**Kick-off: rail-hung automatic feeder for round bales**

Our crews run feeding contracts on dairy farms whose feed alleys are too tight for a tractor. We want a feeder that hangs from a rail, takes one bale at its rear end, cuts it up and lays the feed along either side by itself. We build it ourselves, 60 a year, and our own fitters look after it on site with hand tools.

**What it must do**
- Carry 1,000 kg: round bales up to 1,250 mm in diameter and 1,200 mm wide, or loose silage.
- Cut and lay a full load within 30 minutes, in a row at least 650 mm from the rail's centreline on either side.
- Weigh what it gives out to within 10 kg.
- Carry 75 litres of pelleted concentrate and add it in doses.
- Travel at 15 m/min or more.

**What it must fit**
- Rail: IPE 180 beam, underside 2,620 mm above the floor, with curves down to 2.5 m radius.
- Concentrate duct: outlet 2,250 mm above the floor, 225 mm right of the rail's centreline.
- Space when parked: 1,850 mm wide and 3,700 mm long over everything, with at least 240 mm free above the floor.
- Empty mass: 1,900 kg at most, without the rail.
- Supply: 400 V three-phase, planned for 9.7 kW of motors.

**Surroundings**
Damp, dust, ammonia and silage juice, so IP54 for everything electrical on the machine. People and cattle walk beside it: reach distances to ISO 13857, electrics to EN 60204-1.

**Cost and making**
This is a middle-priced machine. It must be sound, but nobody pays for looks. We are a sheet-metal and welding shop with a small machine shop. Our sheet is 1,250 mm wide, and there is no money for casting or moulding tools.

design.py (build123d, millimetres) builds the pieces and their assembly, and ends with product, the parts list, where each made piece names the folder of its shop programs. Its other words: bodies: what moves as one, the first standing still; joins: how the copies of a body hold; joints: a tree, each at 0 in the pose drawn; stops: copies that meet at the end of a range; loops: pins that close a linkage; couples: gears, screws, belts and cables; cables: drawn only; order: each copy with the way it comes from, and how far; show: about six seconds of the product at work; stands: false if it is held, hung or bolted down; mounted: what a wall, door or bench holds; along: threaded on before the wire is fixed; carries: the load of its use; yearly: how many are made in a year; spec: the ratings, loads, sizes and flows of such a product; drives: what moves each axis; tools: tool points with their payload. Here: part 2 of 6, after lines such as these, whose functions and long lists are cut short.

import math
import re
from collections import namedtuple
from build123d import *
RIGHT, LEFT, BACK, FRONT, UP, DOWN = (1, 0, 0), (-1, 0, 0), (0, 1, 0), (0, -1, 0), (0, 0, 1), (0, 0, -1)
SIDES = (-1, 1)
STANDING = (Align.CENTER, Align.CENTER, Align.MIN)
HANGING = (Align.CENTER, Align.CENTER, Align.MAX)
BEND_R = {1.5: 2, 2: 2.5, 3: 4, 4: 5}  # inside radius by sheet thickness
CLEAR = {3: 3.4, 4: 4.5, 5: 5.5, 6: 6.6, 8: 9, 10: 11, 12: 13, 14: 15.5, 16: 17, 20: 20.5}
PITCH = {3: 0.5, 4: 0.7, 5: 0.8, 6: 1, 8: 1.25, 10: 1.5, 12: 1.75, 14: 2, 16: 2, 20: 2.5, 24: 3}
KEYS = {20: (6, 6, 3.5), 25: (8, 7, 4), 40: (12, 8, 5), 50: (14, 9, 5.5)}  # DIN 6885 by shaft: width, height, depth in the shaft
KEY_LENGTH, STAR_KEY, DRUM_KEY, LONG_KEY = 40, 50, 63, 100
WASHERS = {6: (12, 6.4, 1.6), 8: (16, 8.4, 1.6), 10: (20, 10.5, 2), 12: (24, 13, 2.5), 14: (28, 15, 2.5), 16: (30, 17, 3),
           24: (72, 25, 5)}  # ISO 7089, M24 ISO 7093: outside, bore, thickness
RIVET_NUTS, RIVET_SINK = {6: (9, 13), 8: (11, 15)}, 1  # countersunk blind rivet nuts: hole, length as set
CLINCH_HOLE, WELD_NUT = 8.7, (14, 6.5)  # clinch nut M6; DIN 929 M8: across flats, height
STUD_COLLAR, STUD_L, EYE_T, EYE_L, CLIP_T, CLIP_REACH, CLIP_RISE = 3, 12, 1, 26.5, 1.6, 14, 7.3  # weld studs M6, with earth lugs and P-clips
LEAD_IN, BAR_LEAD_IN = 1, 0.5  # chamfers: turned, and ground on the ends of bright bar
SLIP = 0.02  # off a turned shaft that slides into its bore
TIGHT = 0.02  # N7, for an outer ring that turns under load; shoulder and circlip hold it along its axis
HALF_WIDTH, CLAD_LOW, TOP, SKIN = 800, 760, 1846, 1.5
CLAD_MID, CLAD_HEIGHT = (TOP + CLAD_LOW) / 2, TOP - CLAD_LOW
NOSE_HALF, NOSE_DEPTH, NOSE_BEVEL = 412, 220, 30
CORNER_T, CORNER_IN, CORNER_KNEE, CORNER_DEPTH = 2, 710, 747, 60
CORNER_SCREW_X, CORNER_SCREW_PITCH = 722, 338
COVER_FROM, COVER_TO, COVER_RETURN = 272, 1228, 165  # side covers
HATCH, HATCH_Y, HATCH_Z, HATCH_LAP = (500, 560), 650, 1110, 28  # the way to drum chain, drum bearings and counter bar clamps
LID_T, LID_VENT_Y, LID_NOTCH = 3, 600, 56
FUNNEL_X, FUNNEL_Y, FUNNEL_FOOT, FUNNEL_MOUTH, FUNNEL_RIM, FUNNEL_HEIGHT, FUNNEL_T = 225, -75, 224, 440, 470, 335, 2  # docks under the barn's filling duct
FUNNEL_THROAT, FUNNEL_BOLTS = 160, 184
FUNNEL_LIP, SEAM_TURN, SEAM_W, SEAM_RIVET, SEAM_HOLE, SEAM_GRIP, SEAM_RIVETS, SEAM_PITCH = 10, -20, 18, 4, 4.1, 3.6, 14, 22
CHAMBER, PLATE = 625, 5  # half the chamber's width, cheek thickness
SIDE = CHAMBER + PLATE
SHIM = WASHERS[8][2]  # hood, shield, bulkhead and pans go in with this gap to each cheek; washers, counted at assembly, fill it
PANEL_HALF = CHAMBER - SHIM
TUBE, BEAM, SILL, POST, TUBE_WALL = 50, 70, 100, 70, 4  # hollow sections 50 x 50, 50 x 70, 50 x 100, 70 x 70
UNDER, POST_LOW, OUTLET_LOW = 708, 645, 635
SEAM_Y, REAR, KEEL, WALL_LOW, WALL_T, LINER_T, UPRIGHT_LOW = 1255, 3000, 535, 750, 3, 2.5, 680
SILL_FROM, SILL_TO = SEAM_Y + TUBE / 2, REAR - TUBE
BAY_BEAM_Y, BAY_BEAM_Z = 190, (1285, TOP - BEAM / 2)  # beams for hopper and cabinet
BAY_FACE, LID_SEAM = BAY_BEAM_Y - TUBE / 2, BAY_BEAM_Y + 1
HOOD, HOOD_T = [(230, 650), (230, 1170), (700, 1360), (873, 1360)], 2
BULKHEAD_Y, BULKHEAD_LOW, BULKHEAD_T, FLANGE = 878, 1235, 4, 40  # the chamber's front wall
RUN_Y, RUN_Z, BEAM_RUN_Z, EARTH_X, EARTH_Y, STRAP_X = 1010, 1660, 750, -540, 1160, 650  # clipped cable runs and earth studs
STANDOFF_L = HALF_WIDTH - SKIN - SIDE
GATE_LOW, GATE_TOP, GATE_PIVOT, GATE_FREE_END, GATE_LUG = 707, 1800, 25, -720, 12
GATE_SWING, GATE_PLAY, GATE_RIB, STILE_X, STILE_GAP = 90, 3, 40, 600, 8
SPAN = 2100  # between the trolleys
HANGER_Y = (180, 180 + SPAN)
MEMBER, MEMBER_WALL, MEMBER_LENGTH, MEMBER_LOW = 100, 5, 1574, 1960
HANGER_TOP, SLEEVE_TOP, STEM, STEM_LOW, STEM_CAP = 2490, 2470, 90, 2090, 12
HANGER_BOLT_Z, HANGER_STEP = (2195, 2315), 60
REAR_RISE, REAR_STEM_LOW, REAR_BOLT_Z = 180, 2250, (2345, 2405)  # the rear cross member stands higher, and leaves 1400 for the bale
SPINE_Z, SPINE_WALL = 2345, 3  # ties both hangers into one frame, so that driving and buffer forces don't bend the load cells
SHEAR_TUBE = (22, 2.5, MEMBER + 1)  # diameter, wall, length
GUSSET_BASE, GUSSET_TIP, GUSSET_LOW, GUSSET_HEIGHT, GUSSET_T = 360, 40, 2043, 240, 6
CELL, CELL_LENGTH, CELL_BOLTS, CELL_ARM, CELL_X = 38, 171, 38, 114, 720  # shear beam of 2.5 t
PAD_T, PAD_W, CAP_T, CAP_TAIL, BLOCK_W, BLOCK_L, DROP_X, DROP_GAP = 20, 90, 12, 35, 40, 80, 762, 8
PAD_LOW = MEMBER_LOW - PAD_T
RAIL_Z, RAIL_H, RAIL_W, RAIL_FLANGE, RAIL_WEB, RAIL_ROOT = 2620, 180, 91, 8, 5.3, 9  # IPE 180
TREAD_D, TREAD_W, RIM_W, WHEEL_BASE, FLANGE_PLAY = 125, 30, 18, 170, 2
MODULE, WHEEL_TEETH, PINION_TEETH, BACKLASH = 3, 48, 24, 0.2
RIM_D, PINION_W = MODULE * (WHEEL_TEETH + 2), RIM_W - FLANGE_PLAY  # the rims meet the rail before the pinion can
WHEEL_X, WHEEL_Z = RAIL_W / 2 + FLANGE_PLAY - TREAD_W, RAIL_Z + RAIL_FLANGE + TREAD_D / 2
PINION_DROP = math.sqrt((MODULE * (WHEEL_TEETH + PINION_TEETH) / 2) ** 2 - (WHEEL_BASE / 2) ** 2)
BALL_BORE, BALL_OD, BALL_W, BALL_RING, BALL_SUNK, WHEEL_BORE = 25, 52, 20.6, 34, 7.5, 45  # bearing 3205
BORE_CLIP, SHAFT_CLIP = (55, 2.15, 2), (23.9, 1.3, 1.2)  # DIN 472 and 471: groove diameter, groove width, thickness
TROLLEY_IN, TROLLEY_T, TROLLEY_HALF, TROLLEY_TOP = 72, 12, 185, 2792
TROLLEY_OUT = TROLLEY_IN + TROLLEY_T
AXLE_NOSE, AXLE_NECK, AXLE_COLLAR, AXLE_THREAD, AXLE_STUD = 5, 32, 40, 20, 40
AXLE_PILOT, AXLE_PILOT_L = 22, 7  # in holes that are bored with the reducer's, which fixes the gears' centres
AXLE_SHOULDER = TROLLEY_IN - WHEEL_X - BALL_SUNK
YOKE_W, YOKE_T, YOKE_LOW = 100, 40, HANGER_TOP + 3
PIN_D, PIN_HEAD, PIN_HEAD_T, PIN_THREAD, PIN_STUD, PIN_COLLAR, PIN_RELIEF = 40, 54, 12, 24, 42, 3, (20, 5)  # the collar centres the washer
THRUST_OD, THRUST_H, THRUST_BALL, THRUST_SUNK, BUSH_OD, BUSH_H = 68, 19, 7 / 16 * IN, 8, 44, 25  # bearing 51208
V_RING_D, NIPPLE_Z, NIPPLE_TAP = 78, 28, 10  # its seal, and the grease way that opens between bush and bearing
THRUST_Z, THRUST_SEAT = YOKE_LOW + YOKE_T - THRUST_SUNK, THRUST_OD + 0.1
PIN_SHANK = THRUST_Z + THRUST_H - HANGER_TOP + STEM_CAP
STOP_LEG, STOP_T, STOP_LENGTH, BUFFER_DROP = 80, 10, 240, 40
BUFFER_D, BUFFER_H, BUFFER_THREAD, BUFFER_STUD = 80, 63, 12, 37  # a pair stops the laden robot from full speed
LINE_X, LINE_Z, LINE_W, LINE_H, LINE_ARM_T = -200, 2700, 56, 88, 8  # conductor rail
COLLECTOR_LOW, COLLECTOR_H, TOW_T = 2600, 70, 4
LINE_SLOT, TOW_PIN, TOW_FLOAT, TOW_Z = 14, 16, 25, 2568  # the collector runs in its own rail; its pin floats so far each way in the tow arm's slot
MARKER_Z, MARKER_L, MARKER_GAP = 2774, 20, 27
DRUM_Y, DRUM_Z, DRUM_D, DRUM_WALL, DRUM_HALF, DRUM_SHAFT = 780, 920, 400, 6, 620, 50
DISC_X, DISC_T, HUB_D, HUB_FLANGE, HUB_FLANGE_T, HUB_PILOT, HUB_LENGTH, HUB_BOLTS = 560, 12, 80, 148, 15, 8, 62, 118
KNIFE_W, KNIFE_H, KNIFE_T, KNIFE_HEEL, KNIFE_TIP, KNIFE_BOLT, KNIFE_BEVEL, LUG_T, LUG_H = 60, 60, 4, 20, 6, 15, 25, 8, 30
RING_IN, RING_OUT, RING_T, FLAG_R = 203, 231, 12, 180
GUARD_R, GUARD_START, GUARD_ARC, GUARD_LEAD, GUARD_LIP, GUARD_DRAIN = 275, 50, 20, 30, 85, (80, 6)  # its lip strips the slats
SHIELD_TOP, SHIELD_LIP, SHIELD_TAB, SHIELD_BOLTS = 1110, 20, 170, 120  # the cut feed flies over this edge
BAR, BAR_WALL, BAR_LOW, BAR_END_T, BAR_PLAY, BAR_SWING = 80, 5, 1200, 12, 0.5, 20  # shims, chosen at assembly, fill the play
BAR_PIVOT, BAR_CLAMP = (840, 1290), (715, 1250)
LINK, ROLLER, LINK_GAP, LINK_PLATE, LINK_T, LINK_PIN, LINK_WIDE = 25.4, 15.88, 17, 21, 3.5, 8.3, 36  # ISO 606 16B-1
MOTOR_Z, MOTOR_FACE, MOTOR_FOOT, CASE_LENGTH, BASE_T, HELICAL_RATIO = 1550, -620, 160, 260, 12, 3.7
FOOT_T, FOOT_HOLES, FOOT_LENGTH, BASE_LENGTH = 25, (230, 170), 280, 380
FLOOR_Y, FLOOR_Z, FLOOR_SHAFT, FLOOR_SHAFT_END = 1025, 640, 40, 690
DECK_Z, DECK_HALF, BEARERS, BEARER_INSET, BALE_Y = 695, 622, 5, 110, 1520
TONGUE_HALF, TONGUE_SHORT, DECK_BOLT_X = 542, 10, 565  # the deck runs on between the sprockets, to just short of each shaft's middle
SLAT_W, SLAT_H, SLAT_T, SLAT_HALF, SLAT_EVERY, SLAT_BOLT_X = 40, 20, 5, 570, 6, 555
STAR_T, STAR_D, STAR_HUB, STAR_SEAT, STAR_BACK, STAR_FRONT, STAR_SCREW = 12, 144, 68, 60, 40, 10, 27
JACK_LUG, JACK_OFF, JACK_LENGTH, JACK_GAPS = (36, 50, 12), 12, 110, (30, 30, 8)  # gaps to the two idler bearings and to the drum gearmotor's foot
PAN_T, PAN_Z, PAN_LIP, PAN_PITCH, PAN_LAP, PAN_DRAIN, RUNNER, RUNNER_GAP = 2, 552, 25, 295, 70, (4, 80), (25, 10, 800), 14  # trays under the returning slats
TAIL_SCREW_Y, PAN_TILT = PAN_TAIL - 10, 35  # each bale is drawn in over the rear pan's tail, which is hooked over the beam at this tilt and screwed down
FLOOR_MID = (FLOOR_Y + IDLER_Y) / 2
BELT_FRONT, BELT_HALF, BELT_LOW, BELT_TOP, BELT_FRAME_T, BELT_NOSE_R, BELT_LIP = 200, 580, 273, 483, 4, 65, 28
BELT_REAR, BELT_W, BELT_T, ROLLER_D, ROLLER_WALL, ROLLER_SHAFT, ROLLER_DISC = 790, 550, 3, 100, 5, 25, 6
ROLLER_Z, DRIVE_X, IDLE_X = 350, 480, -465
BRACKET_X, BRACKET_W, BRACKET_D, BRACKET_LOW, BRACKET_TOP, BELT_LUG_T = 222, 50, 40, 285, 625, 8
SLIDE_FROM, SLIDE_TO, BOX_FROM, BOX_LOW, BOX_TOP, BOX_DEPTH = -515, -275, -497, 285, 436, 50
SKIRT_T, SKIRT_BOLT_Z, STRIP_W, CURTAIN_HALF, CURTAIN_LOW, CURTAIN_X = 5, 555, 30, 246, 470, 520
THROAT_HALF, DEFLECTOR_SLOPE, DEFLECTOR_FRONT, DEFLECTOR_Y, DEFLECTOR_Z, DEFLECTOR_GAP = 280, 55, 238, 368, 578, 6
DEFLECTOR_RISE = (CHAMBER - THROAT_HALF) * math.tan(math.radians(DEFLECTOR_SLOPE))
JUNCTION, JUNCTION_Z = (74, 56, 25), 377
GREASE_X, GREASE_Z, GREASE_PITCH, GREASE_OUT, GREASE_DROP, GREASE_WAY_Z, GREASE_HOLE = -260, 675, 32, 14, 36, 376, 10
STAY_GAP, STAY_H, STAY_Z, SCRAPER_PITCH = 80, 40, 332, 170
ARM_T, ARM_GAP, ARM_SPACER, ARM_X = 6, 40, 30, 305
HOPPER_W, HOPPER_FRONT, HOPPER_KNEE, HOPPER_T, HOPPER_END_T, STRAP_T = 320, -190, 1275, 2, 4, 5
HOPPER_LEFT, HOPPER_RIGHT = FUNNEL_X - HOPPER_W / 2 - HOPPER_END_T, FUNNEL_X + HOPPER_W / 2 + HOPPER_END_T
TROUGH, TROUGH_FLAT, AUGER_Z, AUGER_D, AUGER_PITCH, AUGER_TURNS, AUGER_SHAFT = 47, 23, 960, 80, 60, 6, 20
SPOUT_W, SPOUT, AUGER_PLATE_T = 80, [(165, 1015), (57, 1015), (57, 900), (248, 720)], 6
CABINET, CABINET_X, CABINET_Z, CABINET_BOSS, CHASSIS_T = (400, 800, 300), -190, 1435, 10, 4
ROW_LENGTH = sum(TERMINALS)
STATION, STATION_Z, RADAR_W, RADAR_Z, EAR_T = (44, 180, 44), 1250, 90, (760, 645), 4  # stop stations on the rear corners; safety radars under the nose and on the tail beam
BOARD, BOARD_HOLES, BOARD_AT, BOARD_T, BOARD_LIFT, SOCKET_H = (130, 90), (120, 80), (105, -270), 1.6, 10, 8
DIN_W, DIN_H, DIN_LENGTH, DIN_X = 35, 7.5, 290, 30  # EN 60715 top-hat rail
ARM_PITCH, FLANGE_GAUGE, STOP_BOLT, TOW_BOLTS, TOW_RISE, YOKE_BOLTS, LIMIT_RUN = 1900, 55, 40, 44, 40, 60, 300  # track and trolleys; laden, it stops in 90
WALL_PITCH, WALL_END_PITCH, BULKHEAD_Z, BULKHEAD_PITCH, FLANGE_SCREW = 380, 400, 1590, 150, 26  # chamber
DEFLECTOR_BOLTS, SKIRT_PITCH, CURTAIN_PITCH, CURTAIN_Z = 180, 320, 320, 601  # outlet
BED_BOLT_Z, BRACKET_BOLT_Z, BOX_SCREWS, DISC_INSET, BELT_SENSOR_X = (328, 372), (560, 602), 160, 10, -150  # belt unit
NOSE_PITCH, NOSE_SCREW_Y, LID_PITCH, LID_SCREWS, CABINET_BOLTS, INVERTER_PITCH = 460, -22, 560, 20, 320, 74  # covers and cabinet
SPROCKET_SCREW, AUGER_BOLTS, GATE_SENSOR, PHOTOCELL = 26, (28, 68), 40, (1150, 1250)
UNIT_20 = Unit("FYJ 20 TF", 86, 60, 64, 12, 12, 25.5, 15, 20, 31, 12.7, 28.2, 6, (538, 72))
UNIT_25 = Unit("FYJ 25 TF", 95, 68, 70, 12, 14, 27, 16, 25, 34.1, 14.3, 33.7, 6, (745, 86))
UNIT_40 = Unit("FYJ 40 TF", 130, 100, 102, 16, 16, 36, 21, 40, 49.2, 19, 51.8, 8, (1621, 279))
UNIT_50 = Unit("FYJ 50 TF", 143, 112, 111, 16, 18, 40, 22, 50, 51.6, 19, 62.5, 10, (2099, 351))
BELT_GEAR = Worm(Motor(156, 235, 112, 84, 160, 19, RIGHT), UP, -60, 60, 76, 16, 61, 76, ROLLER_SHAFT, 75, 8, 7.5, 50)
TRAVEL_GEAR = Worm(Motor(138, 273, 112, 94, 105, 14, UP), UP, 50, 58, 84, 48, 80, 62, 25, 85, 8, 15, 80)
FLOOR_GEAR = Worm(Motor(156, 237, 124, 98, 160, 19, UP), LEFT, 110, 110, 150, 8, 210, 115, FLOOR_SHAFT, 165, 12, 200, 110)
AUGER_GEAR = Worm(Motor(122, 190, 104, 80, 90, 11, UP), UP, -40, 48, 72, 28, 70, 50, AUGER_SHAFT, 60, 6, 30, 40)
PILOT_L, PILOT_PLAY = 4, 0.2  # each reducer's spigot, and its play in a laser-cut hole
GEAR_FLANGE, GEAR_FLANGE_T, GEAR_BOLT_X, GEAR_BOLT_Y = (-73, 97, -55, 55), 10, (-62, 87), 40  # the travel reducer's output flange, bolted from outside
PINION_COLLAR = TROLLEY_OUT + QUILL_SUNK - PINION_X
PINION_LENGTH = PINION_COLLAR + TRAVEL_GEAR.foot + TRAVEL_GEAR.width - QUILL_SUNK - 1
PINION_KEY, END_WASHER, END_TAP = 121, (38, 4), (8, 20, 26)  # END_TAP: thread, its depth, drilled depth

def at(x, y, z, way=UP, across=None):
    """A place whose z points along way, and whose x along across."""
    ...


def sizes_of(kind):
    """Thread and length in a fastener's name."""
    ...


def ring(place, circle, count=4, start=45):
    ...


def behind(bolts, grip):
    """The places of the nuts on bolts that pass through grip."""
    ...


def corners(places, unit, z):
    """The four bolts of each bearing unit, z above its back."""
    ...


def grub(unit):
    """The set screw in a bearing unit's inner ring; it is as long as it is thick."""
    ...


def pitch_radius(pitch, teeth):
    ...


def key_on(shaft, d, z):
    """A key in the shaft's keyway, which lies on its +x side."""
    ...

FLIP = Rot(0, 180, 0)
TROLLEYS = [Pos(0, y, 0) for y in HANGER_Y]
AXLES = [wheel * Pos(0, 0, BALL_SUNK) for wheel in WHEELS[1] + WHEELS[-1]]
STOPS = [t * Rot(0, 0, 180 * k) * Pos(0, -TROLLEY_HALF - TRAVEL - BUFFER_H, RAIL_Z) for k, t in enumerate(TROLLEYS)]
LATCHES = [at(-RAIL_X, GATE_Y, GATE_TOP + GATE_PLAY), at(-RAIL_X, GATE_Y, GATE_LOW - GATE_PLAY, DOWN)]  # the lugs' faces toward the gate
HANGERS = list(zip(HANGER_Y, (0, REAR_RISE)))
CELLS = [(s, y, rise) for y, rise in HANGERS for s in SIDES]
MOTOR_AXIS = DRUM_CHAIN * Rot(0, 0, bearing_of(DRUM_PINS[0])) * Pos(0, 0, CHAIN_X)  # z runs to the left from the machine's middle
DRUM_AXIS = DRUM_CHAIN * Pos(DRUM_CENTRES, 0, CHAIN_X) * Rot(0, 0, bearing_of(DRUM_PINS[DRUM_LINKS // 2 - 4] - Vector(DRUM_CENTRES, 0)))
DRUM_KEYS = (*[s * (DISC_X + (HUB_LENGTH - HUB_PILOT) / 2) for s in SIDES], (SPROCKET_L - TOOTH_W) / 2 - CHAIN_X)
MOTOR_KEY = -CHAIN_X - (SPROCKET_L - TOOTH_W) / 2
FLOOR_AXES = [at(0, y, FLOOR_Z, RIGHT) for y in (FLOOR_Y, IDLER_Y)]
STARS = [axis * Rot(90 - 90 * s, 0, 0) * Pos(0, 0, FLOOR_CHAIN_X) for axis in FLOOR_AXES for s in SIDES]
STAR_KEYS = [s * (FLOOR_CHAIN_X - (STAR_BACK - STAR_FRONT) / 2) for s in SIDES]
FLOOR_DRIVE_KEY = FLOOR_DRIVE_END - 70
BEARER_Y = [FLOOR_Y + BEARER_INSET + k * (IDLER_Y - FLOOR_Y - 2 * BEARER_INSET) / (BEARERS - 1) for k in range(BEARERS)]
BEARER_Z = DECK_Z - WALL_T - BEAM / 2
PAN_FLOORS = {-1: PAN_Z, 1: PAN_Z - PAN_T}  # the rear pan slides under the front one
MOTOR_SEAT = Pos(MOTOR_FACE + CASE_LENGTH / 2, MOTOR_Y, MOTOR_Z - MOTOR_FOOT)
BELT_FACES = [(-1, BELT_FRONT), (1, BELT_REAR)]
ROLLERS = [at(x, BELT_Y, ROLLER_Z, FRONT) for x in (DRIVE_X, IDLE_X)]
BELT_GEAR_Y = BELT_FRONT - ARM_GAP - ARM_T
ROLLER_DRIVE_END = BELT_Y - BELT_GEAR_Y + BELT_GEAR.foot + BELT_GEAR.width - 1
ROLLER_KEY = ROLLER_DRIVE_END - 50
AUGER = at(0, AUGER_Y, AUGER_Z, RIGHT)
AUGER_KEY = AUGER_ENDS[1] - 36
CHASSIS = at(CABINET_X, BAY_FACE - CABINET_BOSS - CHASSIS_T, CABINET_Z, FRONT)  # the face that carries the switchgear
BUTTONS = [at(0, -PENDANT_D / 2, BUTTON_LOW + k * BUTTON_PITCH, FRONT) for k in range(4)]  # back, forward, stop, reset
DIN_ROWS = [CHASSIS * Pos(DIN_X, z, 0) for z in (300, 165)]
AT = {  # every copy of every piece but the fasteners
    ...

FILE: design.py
    **dict.fromkeys(("Rear station", "Rear station stop"), [at(s * (SIDE + TUBE), REAR - TUBE / 2, STATION_Z, (s, 0, 0), (0, s, 0)) for s in SIDES]),
    "Safety radar": [at(0, y, z, (0, e, 0), (-e, 0, 0)) for e, y, z in zip(SIDES, (SKIN, REAR), RADAR_Z)],
    "Tooth sensor": [at(WHEEL_X + TREAD_W + RIM_W + 1.5, HANGER_Y[0] - WHEEL_BASE / 2 - MODULE * WHEEL_TEETH / 2, WHEEL_Z, RIGHT)],  # measures the way
    "Marker sensor": [at(-RAIL_WEB / 2 - MARKER_L - MARKER_GAP, HANGER_Y[0], MARKER_Z, LEFT)],  # finds home (north pole out) and both limits (south)
    "Drum sensor": [at(-DRUM_HALF - 2, DRUM_Y + FLAG_R, DRUM_Z, LEFT)],
    "Gate sensor": [LATCHES[0] * Pos(-GATE_SENSOR, 0, 0)],  # flush with the lug, which guards it
    "Photocell": [at(-CHAMBER, *PHOTOCELL, LEFT),  # sees the load
                  at(BELT_SENSOR_X, BELT_FRONT + 2 * BELT_FRAME_T, ROLLER_Z - ROLLER_D / 2 - 2, FRONT)],  # sees the belt's bright lacing pass
}
SENSORS = ("Tooth sensor", "Marker sensor", "Drum sensor", "Gate sensor", "Photocell")
SENSOR_PLACES = [p for name in SENSORS for p in AT[name]]
SENSOR_FACES = (TROLLEY_OUT, TROLLEY_OUT, SIDE, GATE_TOP + GATE_PLAY + GATE_LUG, SIDE, -BELT_FRONT)  # where each one's lock nut bears, along its axis
# Weld studs, with the copy that carries each. Earth: frame, left cover with the isolator, and a strap past the load cells to each hanger.
EARTH_STUDS = [("Middle beam-1", at(EARTH_X, BAY_FACE, BAY_BEAM_Z[0], FRONT)),
               ("Left cheek-1", at(-SIDE, EARTH_Y, RUN_Z, LEFT, DOWN)), ("Left cover-1", at(SKIN - HALF_WIDTH, EARTH_Y, RUN_Z, RIGHT, DOWN)),
               *[stud for k, (y, rise) in enumerate(HANGERS, 1) for stud in ((f"Post cap-{2 * k}", at(STRAP_X, y, TOP + CAP_T + rise, UP, LEFT)),
                                                                             (f"Cross member-{k}", at(STRAP_X, y, MEMBER_LOW + rise, DOWN, LEFT)))]]
CLIP_STUDS = [*[(f"{side} cheek-1", at(s * SIDE, y, z, (s, 0, 0), toward) * Pos(-CLIP_REACH, 0, 0)) for s, side in zip(SIDES, ("Left", "Right"))
                for y, z, toward in ((500, RUN_Z, UP), (790, RUN_Z, UP), (RUN_Y, 1450, BACK))],
              *[("Front beam-1", at(x, SKIN + TUBE, BEAM_RUN_Z - CLIP_REACH, BACK, UP)) for x in (-250, 150)]]
AT["Weld stud"] = [p for _, p in EARTH_STUDS + CLIP_STUDS]
AT["Earth lug"] = [p * Pos(0, 0, STUD_COLLAR) for _, p in EARTH_STUDS]
AT["Cable clip"] = [p * Pos(0, 0, STUD_COLLAR) for _, p in CLIP_STUDS]
AT["Button box button"] = [AT["Button box"][0] * BUTTONS[k] * Pos(0, 0, 5) for k in (0, 1, 3)]
AT["Skirt strip"] = [p * Pos(0, 0, SKIRT_T) for p in AT["Skirt"]]
AT["Scraper strip"] = [p * Pos(0, 0, SKIRT_T) for p in AT["Belt scraper"]]
AT["Curtain strip"] = [p * Pos(0, 0, SKIRT_T) for p in AT["Curtain"]]
AT["Seam rivet"] = [AT["Seam strip"][0] * Pos(0, (k - (SEAM_RIVETS - 1) / 2) * SEAM_PITCH, SKIN) for k in range(SEAM_RIVETS)]
AT["Board standoff"] = [AT["Weighing board"][0] * Pos(i * BOARD_HOLES[0] / 2, j * BOARD_HOLES[1] / 2, -BOARD_LIFT) for i in SIDES for j in SIDES]
AT["End washer"] = [*[p * Pos(0, 0, PINION_LENGTH + 1) for p in AT["Pinion"]], ROLLERS[0] * Pos(0, 0, ROLLER_DRIVE_END + 1)]
AT["Key 6"] = [key_on(AUGER, AUGER_SHAFT, AUGER_KEY)]
AT["Key 8"] = [*[key_on(p, TRAVEL_GEAR.bore, PINION_KEY) for p in AT["Pinion"]], key_on(ROLLERS[0], ROLLER_SHAFT, ROLLER_KEY)]
AT["Key 12"] = [key_on(axis, FLOOR_SHAFT, z) for axis in FLOOR_AXES for z in STAR_KEYS]
AT["Long key"] = [key_on(FLOOR_AXES[0], FLOOR_SHAFT, FLOOR_DRIVE_KEY)]
AT["Key 14"] = [*[key_on(DRUM_AXIS, DRUM_SHAFT, z) for z in DRUM_KEYS], key_on(MOTOR_AXIS, DRUM_SHAFT, MOTOR_KEY)]
DRIVE_PARTS = ("reducer", "motor", "rotor", "output")
# The travel motors lie toward each other, below the rail's top, where the barn's beams hold it
for drive, places in (("Travel", [t * at(TROLLEY_OUT, 0, WHEEL_Z - PINION_DROP, RIGHT, way) for t, way in zip(TROLLEYS, (DOWN, UP))]), ("Floor", [FLOOR_AXES[0] * Pos(0, 0, SIDE)]),
                      ("Belt", [at(DRIVE_X, BELT_GEAR_Y, ROLLER_Z, FRONT)]), ("Auger", [AUGER * Pos(0, 0, HOPPER_RIGHT + AUGER_PLATE_T)])):
    AT.update({f"{drive} {part}": places for part in DRIVE_PARTS})
AT["Travel output"] = [at(*p.position, RIGHT) for p in AT["Travel reducer"]]  # keyway in line with the pinion's

# The hood's side flanges: the leg that carries each, and how far it stays from that leg's ends
HOOD_TABS = [(Vector(0, *a), Vector(0, *b), gaps) for a, b, gaps in zip(HOOD, HOOD[1:], ((90, 30), (300, 30), (30, 60)))]
HOOD_TABS = [(a + (b - a).normalized() * g0, b - (b - a).normalized() * g1, Vector(RIGHT).cross(b - a).normalized()) for a, b, (g0, g1) in HOOD_TABS]
WALL_SCREW_Y = [(SILL_FROM + SILL_TO) / 2 + k * WALL_PITCH for k in range(-2, 3)]
WALL_SCREWS = [*[(y, WALL_LOW + 30) for y in WALL_SCREW_Y],
               *[(y, (UNDER + TOP - BEAM) / 2 + k * WALL_END_PITCH / 2) for y in (SEAM_Y + 10, REAR - TUBE / 2) for k in SIDES]]

FIX = {  # fasteners by their job: kind, places
    "stop": ("Bolt M12x35", [stop * Pos(s * FLANGE_GAUGE / 2, -STOP_BOLT, RAIL_FLANGE) for stop in STOPS for s in SIDES]),
    "arm": ("Bolt M8x30", [p * Pos(s * FLANGE_GAUGE / 2, 0, LINE_ARM_T) for p in AT["Conductor arm"] for s in SIDES]),
    "line": ("Bolt M8x16", [p * Pos(LINE_X, 0, LINE_ARM_T) for p in AT["Conductor arm"]]),
    "tow": ("Bolt M8x16", [AT["Tow arm"][0] * at(-TOW_T, e * TOW_BOLTS / 2, TOW_RISE, LEFT) for e in SIDES]),
    "axle": ("Lock nut M20", [p * Pos(0, 0, AXLE_SHOULDER + TROLLEY_T) for p in AXLES]),
    "yoke": ("Bolt M16x35", [t * at(s * TROLLEY_OUT, e * YOKE_BOLTS / 2, YOKE_LOW + YOKE_T / 2, (s, 0, 0)) for t in TROLLEYS for s in SIDES for e in SIDES]),
    "travel gear": ("Patch bolt M8x20", [p * Pos(x, s * GEAR_BOLT_Y, GEAR_FLANGE_T) for p in AT["Travel reducer"] for x in GEAR_BOLT_X for s in SIDES]),
    "shaft end": ("Patch bolt M8x20", [p * Pos(0, 0, END_WASHER[1]) for p in AT["End washer"]]),
    "pin": ("Lock nut M24", [Pos(0, y, THRUST_Z + THRUST_H) for y in HANGER_Y]),
    "hanger": ("Bolt M16x130", behind(AT["Shear tube"], 0)),
    "cell": ("Bolt M16x60", [p * Pos(0, e * CELL_BOLTS / 2, CELL / 2) for p in AT["Load cell"] for e in SIDES]),
    "drop": ("Bolt M16x120", [at(s * DROP_X, y, TOP - DROP_GAP + rise, DOWN) for s, y, rise in CELLS]),  # safety links: they hang free until a cell breaks
    "drop nut": ("Nut M16", [at(s * DROP_X, y, PAD_LOW + rise, DOWN, BACK) for s, y, rise in CELLS]),
    "cable clamp": ("Bolt M8x20", [p * Pos(50, 0, 3) for p in AT["Cable clamp"]]),
    "wall": ("Screw M6x16", [at(s * (SIDE - LINER_T), y, z, (-s, 0, 0)) for s in SIDES for y, z in WALL_SCREWS]),
    "wall strip": ("Screw M6x20", [at(s * (SIDE - LINER_T - BULKHEAD_T), y, TOP - BEAM / 2, (-s, 0, 0)) for s in SIDES for y in WALL_SCREW_Y]),  # they hold the wall's top too
    "bulkhead strip": ("Screw M6x16", [at(k * WALL_PITCH, BULKHEAD_Y + BULKHEAD_T, TOP - BEAM / 2, BACK) for k in (-1.5, -0.5, 0.5, 1.5)]),
    "deck": ("Bolt M8x20", [at(s * DECK_BOLT_X, y + e * (TUBE / 2 + WALL_T), BEARER_Z + 8, (0, e, 0)) for e, y in zip(SIDES, (BEARER_Y[0], BEARER_Y[-1])) for s in SIDES]),
    "hood": ("Bolt M8x20", [at(*(a + (b - a) * f + out * 24 + Vector(s * (PANEL_HALF - HOOD_T), 0, 0)), (-s, 0, 0), tuple(out)) for s in SIDES for a, b, out in HOOD_TABS for f in (0.15, 0.85)]),
    "shield": ("Bolt M8x20", [at(s * (PANEL_HALF - HOOD_T), DRUM_Y - GUARD_R - FLANGE_SCREW, DRUM_Z + e * SHIELD_BOLTS / 2, (-s, 0, 0), FRONT) for s in SIDES for e in SIDES]),
    "bulkhead": ("Bolt M8x25", [at(s * (PANEL_HALF - BULKHEAD_T), BULKHEAD_Y - FLANGE_SCREW, BULKHEAD_Z + k * BULKHEAD_PITCH, (-s, 0, 0), FRONT) for s in SIDES for k in (-1, 0, 1)]),
    "deflector": ("Screw M8x20", [at(s * (CHAMBER - HOOD_T), DEFLECTOR_Y + e * DEFLECTOR_BOLTS / 2, DEFLECTOR_Z + DEFLECTOR_RISE + FLANGE / 2, (-s, 0, 0)) for s in SIDES for e in SIDES]),
    **{job: ("Screw M6x16", [at(s * SIDE, FLOOR_MID + e * (40 + k * PAN_PITCH), PAN_FLOORS[e] + FLANGE / 2, (s, 0, 0), DOWN) for s in SIDES for k in range(3)])
       for e, job in zip(SIDES, ("front pan", "rear pan"))},
    "pan tail": ("Screw M6x16", [Pos(k * PAN_PITCH, TAIL_SCREW_Y, DECK_Z + PAN_T) for k in (-1.5, -0.5, 0.5, 1.5)]),
    "skirt": ("Screw M6x16", [p * Pos(k * SKIRT_PITCH, 0, WALL_T) for p in AT["Skirt strip"] for k in (-1.5, -0.5, 0.5, 1.5)]),
    "curtain": ("Screw M6x20", [p * Pos(s * CURTAIN_PITCH / 2, 0, WALL_T) for p in AT["Curtain strip"] for s in SIDES]),
    "knife": ("Patch bolt M8x12", [p * Pos(0, KNIFE_BOLT, KNIFE_T) for p in AT["Knife"]]),
    "hub": ("Patch bolt M12x30", [p for hub in AT["Drum hub"] for p in ring(hub * Pos(0, 0, HUB_FLANGE_T), HUB_BOLTS)]),
    "ring": ("Bolt M8x16", [p for half in AT["Anti-wrap ring"] for p in behind(ring(half, RING_IN + RING_OUT, 3, -60)[:2], PLATE)]),
    "clamp": ("Bolt M12x20", [at(s * SIDE, *BAR_CLAMP, (s, 0, 0)) for s in SIDES]),
    "drum bearing": ("Bolt M14x35", corners(AT["Drum bearing"], UNIT_50, UNIT_50.flange)),
    "drum grub": ("Set screw M10x10", [p * grub(UNIT_50) for p in AT["Drum bearing"]]),
    "foot": ("Bolt M16x65", [MOTOR_SEAT * Pos(i * FOOT_HOLES[1] / 2, j * FOOT_HOLES[0] / 2, FOOT_T) for i in SIDES for j in SIDES]),
    "sprocket": ("Set screw M10x20", [AT[name][0] * at(0, DRUM_SHAFT / 2 + 20, SPROCKET_SCREW, BACK) for name in ("Drum sprocket", "Motor sprocket")]),
    "star": ("Set screw M8x12", [p * at(0, FLOOR_SHAFT / 2 + 12, -STAR_SCREW, BACK) for p in STARS]),
    "floor bearing": ("Bolt M14x45", behind(corners(AT["Floor bearing"], UNIT_40, 0), PLATE)),
    "floor grub": ("Set screw M8x8", [p * grub(UNIT_40) for p in AT["Floor bearing"]]),
    "floor gear": ("Bolt M12x20", behind(ring(AT["Floor reducer"][0], FLOOR_GEAR.circle), PLATE)),
    "jack": (f"Bolt M12x{JACK_LENGTH}", [p * Pos(JACK_OFF, 0, JACK_LENGTH - gap) * Rot(0, 0, 90) for p, gap in zip(AT["Jack lug"], JACK_GAPS)]),
    "jack nut": ("Nut M12", [p * Pos(JACK_OFF, 0, JACK_LUG[2]) * Rot(0, 0, 90) for p in AT["Jack lug"]]),
    "slat": ("Patch screw M8x16", [p * at(0, -LINK_T, s * SLAT_BOLT_X, FRONT) for p in AT["Slat"] for s in SIDES]),
    "bed": ("Bolt M8x25", [at(s * BRACKET_X, y - e * (BELT_FRAME_T + WALL_T), z, (0, -e, 0)) for e, y in BELT_FACES for s in SIDES for z in BED_BOLT_Z]),
    "belt bearing": ("Bolt M10x35", behind(corners(AT["Belt bearing"][:2], UNIT_25, 0), BELT_FRAME_T)),
    "idler bearing": ("Bolt M10x40", behind(corners(AT["Belt bearing"][2:], UNIT_25, 0), 2 * BELT_FRAME_T)),
    "belt grub": ("Set screw M6x6", [p * grub(UNIT_25) for p in AT["Belt bearing"]]),
    "take-up": ("Bolt M12x110", [at(SLIDE_TO + 110, y + e * BRACKET_D / 2, ROLLER_Z, RIGHT) for e, y in BELT_FACES]),
    "take-up nut": ("Nut M12", [at(s * BRACKET_W / 2 - BRACKET_X, y + e * BRACKET_D / 2, ROLLER_Z, (s, 0, 0)) for e, y in BELT_FACES for s in SIDES]),
    "take-up cover": ("Screw M6x10", [p * Pos(s * BOX_SCREWS / 2, -FLANGE_SCREW, BOX_TOP - ROLLER_Z) for p in AT["Take-up cover"] for s in SIDES]),
    "belt gear": ("Screw M8x16", behind(ring(AT["Belt reducer"][0], BELT_GEAR.circle), ARM_T)),
    "torque": ("Bolt M10x70", [at(ARM_X, BELT_GEAR_Y, ROLLER_Z, FRONT)]),
    "scraper": ("Screw M6x16", [p * Pos(k * SCRAPER_PITCH, 0, WALL_T) for p in AT["Scraper strip"] for k in (-1.5, -0.5, 0.5, 1.5)]),
    "grease": ("Screw M6x35", [AT["Grease block"][0] * Pos(s * GREASE_PITCH / 2, 0, 20) for s in SIDES]),
    "junction": ("Screw M4x8", [AT["Junction box"][0] * Pos(s * (JUNCTION[0] / 2 + 6), -5, 3) for s in SIDES]),
    "bracket": ("Bolt M12x80", [at(s * (BRACKET_X - BRACKET_W / 2), y + e * BRACKET_D / 2, z, (-s, 0, 0)) for e, y in BELT_FACES for s in SIDES for z in BRACKET_BOLT_Z]),
    "hopper": ("Bolt M8x20", [p * Pos(s * (HOPPER_W / 2 + 24), 0, STRAP_T) for p in AT["Hopper strap"] for s in SIDES]),
    "auger gear": ("Screw M6x16", behind(ring(AT["Auger reducer"][0], AUGER_GEAR.circle), AUGER_PLATE_T)),
    "auger plate": ("Bolt M6x16", [AT["Auger plate"][0] * Pos(AUGER_BOLTS[0], s * AUGER_BOLTS[1], AUGER_PLATE_T) for s in SIDES]),
    "auger bearing": ("Bolt M10x35", corners(AT["Auger bearing"], UNIT_20, UNIT_20.flange)),
    "auger grub": ("Set screw M6x6", [AT["Auger bearing"][0] * grub(UNIT_20)]),
    "corner": ("Screw M6x20", [at(s * CORNER_SCREW_X, -CORNER_T, CLAD_MID + k * CORNER_SCREW_PITCH, FRONT) for s in SIDES for k in (-1.5, -0.5, 0.5, 1.5)]),
    "nose": ("Screw M6x10", [at(s * NOSE_HALF, NOSE_SCREW_Y, CLAD_MID + k * NOSE_PITCH, (s, 0, 0)) for s in SIDES for k in (-1, 0, 1)]),
    "cover": ("Screw M8x16", [p * Pos(0, 0, STANDOFF_L + (SKIN if p.position.Y > COVER_FROM else CORNER_T)) for p in AT["Cover standoff"]]),
    "hatch": ("Screw M6x10", [p * Pos(s * (HATCH[0] + HATCH_LAP) / 2, k * HATCH[1] / 2, SKIN) for p in AT["Service hatch"] for s in SIDES for k in (-1, 0, 1)]),
    "lid front": ("Screw M6x10", [Pos(s * (NOSE_HALF - 2 * NOSE_BEVEL), 14 - NOSE_DEPTH, TOP + LID_T) for s in SIDES]),
    "hopper lid": ("Screw M6x16", [Pos(k * LID_PITCH, BAY_BEAM_Y - LID_SCREWS / 2, TOP + LID_T) for k in (-1, 0, 1)]),
    "bay lid": ("Screw M6x16", [Pos(k * LID_PITCH, BAY_BEAM_Y + LID_SCREWS / 2, TOP + SKIN) for k in (-1, 0, 1)]),
    "lid rear": ("Screw M6x10", [Pos(k * LID_PITCH, BULKHEAD_Y - FLANGE_SCREW, TOP + SKIN) for k in (-1, 0, 1)]),
    "funnel": ("Screw M6x16", ring(AT["Funnel"][0] * Pos(0, 0, FUNNEL_T), FUNNEL_BOLTS)),
    "cabinet": ("Bolt M8x30", [CHASSIS * Pos(s * CABINET_BOLTS / 2, z - CABINET_Z, 0) for z in BAY_BEAM_Z for s in SIDES]),
    "din": ("Screw M4x8", [p * Pos(s * (DIN_LENGTH / 2 - 8), 0, 1) for p in DIN_ROWS for s in SIDES]),
    "inverter": ("Screw M4x8", [p * Pos(0, s * 80, 3) for p in AT["Inverter"] for s in SIDES]),
    "drum inverter": ("Screw M4x8", [AT["Drum inverter"][0] * Pos(i * 55, j * 108, 3) for i in SIDES for j in SIDES]),
    "terminal": ("Screw M4x8", [AT["Terminal row"][0] * Pos(0, s * (ROW_LENGTH / 2 + 8), 3) for s in SIDES]),
    "board": ("Screw M3x6", [p * Pos(0, 0, BOARD_LIFT + BOARD_T) for p in AT["Board standoff"]]),
    "station": ("Screw M6x20", [p * Pos(0, e * (STATION[1] / 2 + 10), EAR_T) for p in AT["Rear station"] for e in SIDES]),
    "radar": ("Screw M6x20", [p * Pos(s * (RADAR_W / 2 + 10), 0, EAR_T) for p in AT["Safety radar"] for s in SIDES]),
    "sensor": ("Thin nut M12", [p * Pos(0, 0, face - p.position.dot(p.z_axis.direction)) for p, face in zip(SENSOR_PLACES, SENSOR_FACES)]),
    "latch": ("Thin nut M20", [p * Pos(0, 0, GATE_LUG) for p in LATCHES]),
    "pivot": ("Jam nut M12", behind(AT["Pivot screw"][:2], BAR_END_T) + behind(AT["Pivot screw"][2:], GATE_LUG)),
    "buffer nut": (f"Lock nut M{BUFFER_THREAD}", behind(AT["Buffer"], STOP_T)),
    "stud": ("Lock nut M6", [p * Pos(0, 0, t) for piece, t in (("Earth lug", EYE_T), ("Cable clip", CLIP_T)) for p in AT[piece]]),
}
SHIMMED = {"hood": HOOD_T, "shield": HOOD_T, "bulkhead": BULKHEAD_T, "front pan": PLATE, "rear pan": PLATE}  # what each screw passes through before its shim
for job, grip in SHIMMED.items():
    FIX[f"{job} shim"] = (f"Washer M{sizes_of(FIX[job][0])[0]}", [p * Pos(0, 0, -grip - SHIM) for p in FIX[job][1]])
# What each screw passes through before its nut: lock nuts where both sides can be reached, clinch nuts in sheet, rivet nuts in tube walls
for family, grips in (
        ("Lock nut", {"stop": RAIL_FLANGE + STOP_T, "arm": LINE_ARM_T + RAIL_FLANGE, "hanger": SHEAR_TUBE[2], "foot": BASE_T + FOOT_T, "floor bearing": PLATE + UNIT_40.flange,
                      "belt bearing": BELT_FRAME_T + UNIT_25.flange, "idler bearing": 2 * BELT_FRAME_T + UNIT_25.flange, "auger bearing": AUGER_PLATE_T + UNIT_20.flange,
                      "torque": ARM_T + ARM_GAP + BELT_FRAME_T + WALL_T, "bracket": BRACKET_W + BELT_LUG_T, "funnel": FUNNEL_T + LID_T,
                      "deflector": HOOD_T + PLATE, **{job: SHIMMED[job] + SHIM + PLATE for job in ("hood", "shield", "bulkhead")}}),
        ("Clinch nut", {"nose": 2 * SKIN, "lid front": LID_T + SKIN, "lid rear": SKIN + BULKHEAD_T, "curtain": 2 * WALL_T + SKIRT_T + HOOD_T, "bulkhead strip": 2 * BULKHEAD_T, "hatch": 2 * SKIN,
                        **dict.fromkeys(("front pan", "rear pan"), PLATE + SHIM + PAN_T),
                        "take-up cover": CORNER_T + BELT_FRAME_T, "auger plate": AUGER_PLATE_T + HOPPER_END_T}),
        ("Rivet nut", {"wall": LINER_T, "wall strip": LINER_T + BULKHEAD_T, "deck": WALL_T, "cable clamp": 3, "bed": WALL_T + BELT_FRAME_T, "grease": 20, "hopper": STRAP_T, "corner": CORNER_T + SKIN,
                       "hopper lid": LID_T, "bay lid": SKIN, "cabinet": CHASSIS_T + CABINET_BOSS, "station": EAR_T, "radar": EAR_T, "pan tail": PAN_T}),
        ("Weld nut", {"slat": LINK_T + SLAT_T})):
    for job, grip in grips.items():
        FIX[f"{job} nut"] = (f"{family} M{sizes_of(FIX[job][0])[0]}", [p * FLIP if family == "Rivet nut" else p for p in behind(FIX[job][1], grip)])

for job in ("pin", "hanger", "hanger nut", "clamp", "foot nut", "floor bearing", "idler bearing", "rear pan", "pan tail"):  # washers over slots and wide holes
    kind, places = FIX[job]
    d = sizes_of(kind)[0]
    FIX[f"{job} washer"], FIX[job] = (f"Washer M{d}", places), (kind, [p * Pos(0, 0, WASHERS[d][2]) for p in places])
USED = {}  # the copies that do each job
for job, (kind, places) in FIX.items():
    before = AT.setdefault(kind, [])
    USED[job] = [f"{kind}-{len(before) + k + 1}" for k in range(len(places))]
    before.extend(places)


# ======== Features

def within(piece, places):
    """Places of the machine, as the first copy of a piece sees them."""
    return [AT[piece][0].inverse() * p for p in places]


def side_view(piece):
    """The piece's YZ plane, measured in the machine's y and z."""
    origin = AT[piece][0].position
    return Plane((0, -origin.Y, -origin.Z), BACK, RIGHT)


def bores(piece, places, d, depth):
    with Locations(*within(piece, places)):
        Cylinder(d / 2, depth, align=HANGING, mode=Mode.SUBTRACT)


def holes(piece, *jobs):
    """Clearance holes for the fasteners of these jobs."""
    for job in jobs:
        d, length = sizes_of(FIX[job][0])
        bores(piece, FIX[job][1], CLEAR[d], length + 6)


def tapped(piece, *jobs):
    for job in jobs:
        d, length = sizes_of(FIX[job][0])
        bores(piece, FIX[job][1], d, length + 4)


def clinched(piece, *jobs):
    for job in jobs:
        bores(piece, FIX[f"{job} nut"][1], CLINCH_HOLE, 5)


def rivet_contour(d):
    hole, length = RIVET_NUTS[d]
    return [(hole, -length), (hole, -RIVET_SINK), (hole + 2 * RIVET_SINK, 0)]


def riveted(piece, *jobs):
    for job in jobs:
        hole, length = RIVET_NUTS[sizes_of(FIX[job][0])[0]]
        bores(piece, FIX[f"{job} nut"][1], hole, length)
        with Locations(*within(piece, FIX[f"{job} nut"][1])):
            Cone(hole / 2, hole / 2 + RIVET_SINK, RIVET_SINK, align=HANGING, mode=Mode.SUBTRACT)


def sensor_holes(piece):
    bores(piece, behind(SENSOR_PLACES, 2), 12, 40)  # M12 x 1


def blind_thread(d, thread, drilled):
    Cylinder(d / 2, thread, align=HANGING, mode=Mode.SUBTRACT)
    Cylinder(round(d - PITCH[d], 1) / 2, drilled, align=HANGING, mode=Mode.SUBTRACT)


def keyway(d, z, length=KEY_LENGTH):
    extrude(key_on(Location(), d, z) * slot_of(length, KEYS[d][0]), d / 2, mode=Mode.SUBTRACT)


def keyway_top(d):
    return d / 2 - KEYS[d][2] + KEYS[d][1] + 0.3


def hub_keyway(d):
    Box(keyway_top(d), KEYS[d][0], 500, align=(Align.MIN, Align.CENTER, Align.CENTER), mode=Mode.SUBTRACT)


def slot_of(length, width):
    with BuildSketch() as slot:
        SlotOverall(length, width)
    return slot.sketch


def outline(points, radius=0):
    """A polygon, anticlockwise, with its corners rounded."""
    turn = sum(a[0] * b[1] - a[1] * b[0] for a, b in zip(points, [*points[1:], points[0]]))
    with BuildSketch() as shape:
        Polygon(*(points if turn > 0 else points[::-1]), align=None)
        if radius:
            fillet(shape.vertices(), radius)
    return shape.sketch


def oblong(x0, x1, y0, y1, radius=0):
    return outline([(x0, y0), (x1, y0), (x1, y1), (x0, y1)], radius)


def folded(points, t):
    """The section of a folded sheet: the points run along one face, and the metal lies to their left."""
    near = [Vector(*p) for p in points]
    lefts = [Vector(UP).cross(b - a).normalized() for a, b in zip(near, near[1:])]
    far = [p + (a + b) * (t / (1 + a.dot(b))) for p, a, b in zip(near, lefts[:1] + lefts, lefts + lefts[-1:])]
    with BuildSketch() as section:
        Polygon(*[(p.X, p.Y) for p in near + far[::-1]], align=None)
        for p, q, a, b in zip(near[1:], far[1:], lefts, lefts[1:]):
            inner, outer = (q, p) if a.cross(b).Z > 0 else (p, q)
            fillet(section.vertices().sort_by_distance(inner)[0], BEND_R[t])
            fillet(section.vertices().sort_by_distance(outer)[0], BEND_R[t] + t)
    return section.sketch


def heel(t):
    """How far a square bend reaches from its outer corner."""
    return BEND_R[t] + t


def flange(a, b, inward, rise, length, t, lip=0):
    """A flange whose outer corner runs from a to b; its web lies inward, and ends heel(t) short of that corner."""
    a, b = Vector(a), Vector(b)
    section = folded([(lip, length)] * bool(lip) + [(0, length), (0, 0), (heel(t) + 1, 0)], t)
    extrude(Plane(a, inward, Vector(inward).cross(Vector(rise))) * section, (b - a).length, dir=(b - a).normalized())


def hollow(w, h, wall):
    """A cold-formed hollow section, EN 10219."""
    with BuildSketch() as section:
        RectangleRounded(w, h, 2 * wall)
        RectangleRounded(w - 2 * wall, h - 2 * wall, wall, mode=Mode.SUBTRACT)
    return section.sketch


def annulus(outer, inner):
    with BuildSketch() as section:
        Circle(outer / 2)
        Circle(inner / 2, mode=Mode.SUBTRACT)
    return section.sketch


def turned(*contours, mode=Mode.ADD):
    """Revolves contours of (diameter, z) about z."""
    revolve(Plane.XZ * outline([(d / 2, z) for contour in contours for d, z in contour]), Axis.Z, mode=mode)


def involute_gear(teeth):
    pitch = MODULE * teeth / 2
    base, root, tip = pitch * math.cos(math.radians(20)), pitch - 1.25 * MODULE, pitch + MODULE
    roll = lambda r: math.degrees(math.tan(math.acos(base / r)) - math.acos(base / r))
    half = lambda r: 90 / teeth - math.degrees(BACKLASH / 2 / pitch) + roll(pitch) - roll(max(r, base))
    spot = lambda r, angle: Vector(r, 0).rotate(Axis.Z, angle)
    start, step = max(base, root), 360 / teeth
    radii = [start + (tip - start) * f for f in (0, 0.1, 0.3, 0.6, 1)]
    with BuildSketch() as gear:
        with BuildLine():
            for middle in (k * step for k in range(teeth)):
                for s in SIDES:
                    flank = [spot(r, middle + s * half(r)) for r in radii]
                    ThreePointArc(*flank[:3])
                    ThreePointArc(*flank[2:])
                    if root < base:
                        Line(spot(root, middle + s * half(root)), flank[0])
                ThreePointArc(*[spot(tip, middle + s * half(tip)) for s in (-1, 0, 1)])
                ThreePointArc(*[spot(root, middle + a) for a in (half(root), step / 2, step - half(root))])
        make_face()
    return gear.sketch


def sprocket_outline(pitch, teeth, outside, opening):
    """Roller seats on the pitch circle, with straight flanks that open by that angle to each side."""
    seat, r = ROLLER / 2 + 0.1, pitch_radius(pitch, teeth)
    start = Vector(r, 0) + Vector(0, seat).rotate(Axis.Z, opening)
    end = start + Vector(outside / 2 - r + seat, 0).rotate(Axis.Z, opening)
    with BuildSketch() as gap:
        with BuildLine():
            ThreePointArc(start, (r - seat, 0), (start.X, -start.Y))
            Polyline((start.X, -start.Y), (end.X, -end.Y), (outside / 2 + seat, 0), end, start)
        make_face()
    with BuildSketch() as wheel:
        Circle(outside / 2)
        with PolarLocations(0, teeth):
            add(gap.sketch, mode=Mode.SUBTRACT)
    return wheel.sketch


def prism(piece, section, length, clear=(), threads=(), rivets=()):
    """A plate or a length of stock, with the holes of the fasteners that pass through it, screw into it, or have their rivet nuts in it."""
    with BuildPart() as part:
        extrude(section, length)
        holes(piece, *clear)
        tapped(piece, *threads)
        riveted(piece, *rivets)
    return part.part


def bright_shaft(d, ends, keys, end_thread=False):
    with BuildPart() as shaft:
        with Locations((0, 0, ends[0])):
            Cylinder(d / 2, ends[1] - ends[0], align=STANDING)
        chamfer(shaft.edges().filter_by(GeomType.CIRCLE), BAR_LEAD_IN)
        for z, length in keys:
            keyway(d, z, length)
        if end_thread:
            with Locations((0, 0, ends[1])):
                blind_thread(*END_TAP)
    return shaft.part


# ======== Track and trolleys

def make_end_stop():
    with BuildPart() as stop:
        extrude(outline([(0, 0), (STOP_LEG, 0), (STOP_LEG, STOP_T), (STOP_T, STOP_T), (STOP_T, STOP_LEG), (0, STOP_LEG)]), STOP_LENGTH / 2, both=True)
        holes("End stop", "stop")
        bores("End stop", AT["Buffer"], CLEAR[BUFFER_THREAD], STOP_T)
    return stop.part


def make_conductor_arm():
    return prism("Conductor arm", oblong(LINE_X - 25, 45, -25, 25, 5), LINE_ARM_T, clear=["arm", "line"])


def make_tow_arm():
    pin = LINE_X + TROLLEY_OUT
    with BuildPart() as arm:
        extrude(Plane.XZ * folded([(pin - TOW_FLOAT - 20, 0), (0, 0), (0, 60)], TOW_T), 40, both=True)
        extrude(Pos(pin, 0) * slot_of(TOW_PIN + 2 * TOW_FLOAT, TOW_PIN + 0.4), TOW_T, mode=Mode.SUBTRACT)
        holes("Tow arm", "tow")
    return arm.part


def trolley_outline():
    """The plates reach past the wheels, and meet the buffers."""
    half = [(60, YOKE_LOW - 10), (TROLLEY_HALF, RAIL_Z - 60), (TROLLEY_HALF, TROLLEY_TOP - 40), (TROLLEY_HALF - 40, TROLLEY_TOP)]
    return Plane.YZ * outline([(s * y, z - WHEEL_Z) for s in (1, -1) for y, z in half[::s]], 15)


def make_drive_plate():
    with BuildPart() as plate:
        extrude(trolley_outline(), TROLLEY_T)
        bores("Drive plate", FIX["axle"][1], AXLE_PILOT, TROLLEY_T)
        bores("Drive plate", AT["Travel reducer"], TRAVEL_GEAR.pilot, TROLLEY_T)  # the pinion comes out through it with its gearmotor
        holes("Drive plate", "yoke")
        bores("Drive plate", [Pos(0, -y, 0) * p for y in (0, SPAN) for p in FIX["travel gear"][1]], TRAVEL_GEAR.thread, GEAR_FLANGE_T + TROLLEY_T)  # for either trolley
        sensor_holes("Drive plate")
    return plate.part


def make_idle_plate():
    with BuildPart() as plate:
        extrude(trolley_outline(), TROLLEY_T)
        bores("Idle plate", FIX["axle"][1], AXLE_PILOT + PILOT_PLAY, TROLLEY_T)
        holes("Idle plate", "yoke")
        tapped("Idle plate", "tow")
        sensor_holes("Idle plate")
    return plate.part


# Turned contours are (diameter, z), with z rising.
WHEEL_W = TREAD_W + RIM_W
WHEEL_OUTSIDE = [(TREAD_D - 2 * LEAD_IN, 0), (TREAD_D, LEAD_IN), (TREAD_D, TREAD_W), (RIM_D - 2 * LEAD_IN, TREAD_W), (RIM_D, TREAD_W + LEAD_IN),
                 (RIM_D, WHEEL_W - LEAD_IN), (RIM_D - 2 * LEAD_IN, WHEEL_W)]
WHEEL_SEAT, AXLE_SEAT = BALL_OD - TIGHT, BALL_BORE - SLIP
WHEEL_INSIDE = [(WHEEL_SEAT + 2 * LEAD_IN, 0), (WHEEL_SEAT, LEAD_IN), (WHEEL_SEAT, BALL_SUNK + BALL_W), (WHEEL_BORE, BALL_SUNK + BALL_W), (WHEEL_BORE, WHEEL_W)]
AXLE_OUTSIDE = [(BALL_BORE - 2 * LEAD_IN, -AXLE_NOSE), (AXLE_SEAT, LEAD_IN - AXLE_NOSE), (AXLE_SEAT, BALL_W), (AXLE_NECK, BALL_W), (AXLE_NECK, BALL_W + 3),
                (AXLE_COLLAR, BALL_W + 7), (AXLE_COLLAR, AXLE_SHOULDER), (AXLE_PILOT - 2 * SLIP, AXLE_SHOULDER), (AXLE_PILOT - 2 * SLIP, AXLE_SHOULDER + AXLE_PILOT_L - LEAD_IN),
                (AXLE_THREAD, AXLE_SHOULDER + AXLE_PILOT_L), (AXLE_THREAD, AXLE_SHOULDER + AXLE_STUD - 2), (AXLE_THREAD - 4, AXLE_SHOULDER + AXLE_STUD)]
PINION_OUTSIDE = [(MODULE * (PINION_TEETH + 2), 0), (MODULE * (PINION_TEETH + 2), PINION_W), (AXLE_NECK + 4, PINION_W), (AXLE_NECK, PINION_W + 2), (AXLE_NECK, PINION_COLLAR),
                  (TRAVEL_GEAR.bore - SLIP, PINION_COLLAR), (TRAVEL_GEAR.bore - SLIP, PINION_LENGTH - LEAD_IN), (TRAVEL_GEAR.bore - 2 * LEAD_IN, PINION_LENGTH)]
PIN_OUTSIDE = [(PIN_HEAD, -PIN_HEAD_T), (PIN_HEAD, 0), (PIN_D - 3 * SLIP, 0), (PIN_D - 3 * SLIP, PIN_SHANK - LEAD_IN), (PIN_D - 2 * LEAD_IN, PIN_SHANK),
               (PIN_THREAD, PIN_SHANK), (PIN_THREAD, PIN_SHANK + PIN_STUD - 2), (PIN_THREAD - 4, PIN_SHANK + PIN_STUD)]


def solid_to_axis(contour):
    return [(0, contour[-1][1]), (0, contour[0][1])]


def make_plain_wheel():
    with BuildPart() as wheel:
        turned(WHEEL_OUTSIDE, WHEEL_INSIDE[::-1])
        with Locations((0, 0, BALL_SUNK)):
            Cylinder(BORE_CLIP[0] / 2, BORE_CLIP[1], align=HANGING, mode=Mode.SUBTRACT)
    return wheel.part


def make_geared_wheel():
    blank = make_plain_wheel()
    with BuildPart() as wheel:
        add(blank)
        extrude(involute_gear(WHEEL_TEETH), WHEEL_W, mode=Mode.INTERSECT)
    return wheel.part


def make_wheel_axle():
    with BuildPart() as axle:
        turned(AXLE_OUTSIDE, solid_to_axis(AXLE_OUTSIDE))
        extrude(annulus(AXLE_NECK, SHAFT_CLIP[0]), -SHAFT_CLIP[1], mode=Mode.SUBTRACT)
    return axle.part


def make_pinion():
    with BuildPart() as pinion:
        extrude(involute_gear(PINION_TEETH), PINION_W)
        turned(PINION_OUTSIDE[2:], solid_to_axis(PINION_OUTSIDE[2:]))
        keyway(TRAVEL_GEAR.bore, PINION_KEY)
        with Locations((0, 0, PINION_LENGTH)):
            blind_thread(*END_TAP)
    return pinion.part


def make_yoke():
    with BuildPart() as yoke:
        Box(2 * TROLLEY_IN, YOKE_W, YOKE_T, align=STANDING)
        with Locations((0, 0, YOKE_T)):
            CounterBoreHole(BUSH_OD / 2, THRUST_SEAT / 2, THRUST_SUNK)
        with Locations(*[p * Pos(0, 0, -TROLLEY_T) for p in within("Yoke", FIX["yoke"][1][:4])]):
            blind_thread(16, 26, 33)
        with Locations(at(0, YOKE_W / 2, NIPPLE_Z, BACK)):
            blind_thread(6, NIPPLE_TAP, YOKE_W / 2)
    return yoke.part


# ======== Suspension

def make_king_pin():
    with BuildPart() as pin:
        turned(PIN_OUTSIDE, solid_to_axis(PIN_OUTSIDE))
        extrude(Plane.XY.offset(PIN_SHANK + PIN_COLLAR) * annulus(PIN_D, PIN_RELIEF[0]), PIN_RELIEF[1], mode=Mode.SUBTRACT)
    return pin.part


def make_stem_cap():
    with BuildPart() as cap:
        extrude(oblong(-MEMBER / 2, MEMBER / 2, -MEMBER / 2, MEMBER / 2, 2 * TUBE_WALL), STEM_CAP)
        Hole(PIN_D / 2 + 0.1)
    return cap.part


def stem(piece, levels):
    """Its second set of holes lets the machine down by one step"""
    low = AT[piece][0].position.Z
    with BuildPart() as tube:
        extrude(hollow(STEM, STEM, MEMBER_WALL), HANGER_TOP - STEM_CAP - low)
        with Locations(*[at(0, 0, z - low, RIGHT) for z in sorted({z - k * HANGER_STEP for z in levels for k in range(2)})]):
            Cylinder((SHEAR_TUBE[0] + 0.5) / 2, MEMBER, mode=Mode.SUBTRACT)
    return tube.part


def make_hanger_stem():
    return stem("Hanger stem", HANGER_BOLT_Z)


def make_rear_stem():
    return stem("Rear stem", REAR_BOLT_Z)


def sleeve(piece):
    with BuildPart() as tube:
        extrude(hollow(MEMBER, MEMBER, TUBE_WALL), SLEEVE_TOP - AT[piece][0].position.Z)
        bores(piece, FIX["hanger washer"][1], SHEAR_TUBE[0] + 0.5, SHEAR_TUBE[2])
        bores(piece, [at(15, HANGER_Y[0] - MEMBER / 2, SLEEVE_TOP - 15 - k * HANGER_STEP, FRONT) for k in range(3)], 11, TUBE_WALL)  # sight holes in the front one
    return tube.part


def make_hanger_sleeve():
    return sleeve("Hanger sleeve")


def make_rear_sleeve():
    return sleeve("Rear sleeve")


def make_spine():
    return prism("Spine", hollow(MEMBER, MEMBER, SPINE_WALL), SPAN - MEMBER - GUSSET_T)


def make_shear_tube():
    """It carries the hanger in double shear, and takes its bolt's clamping force off the tube walls."""
    d, wall, length = SHEAR_TUBE
    return prism("Shear tube", annulus(d, d - 2 * wall), length)


def make_gusset():
    return prism("Gusset", outline([(-GUSSET_BASE / 2, 0), (GUSSET_BASE / 2, 0), (GUSSET_TIP / 2, GUSSET_HEIGHT), (-GUSSET_TIP / 2, GUSSET_HEIGHT)], 4), GUSSET_T)


def make_cross_member():
    with BuildPart() as member:
        extrude(hollow(MEMBER, MEMBER, MEMBER_WALL), MEMBER_LENGTH)
        bores("Cross member", AT["Load screw"], CLEAR[16], PAD_T + MEMBER_WALL)
        riveted("Cross member", "cable clamp")
    return member.part


def make_cell_pad():
    with BuildPart() as pad:
        extrude(oblong(-25, PAD_W - 25, -BLOCK_W / 2, BLOCK_W / 2), PAD_T)
        with Locations((0, 0), (DROP_X - CELL_X, 0)):
            Hole(8)  # M16
    return pad.part
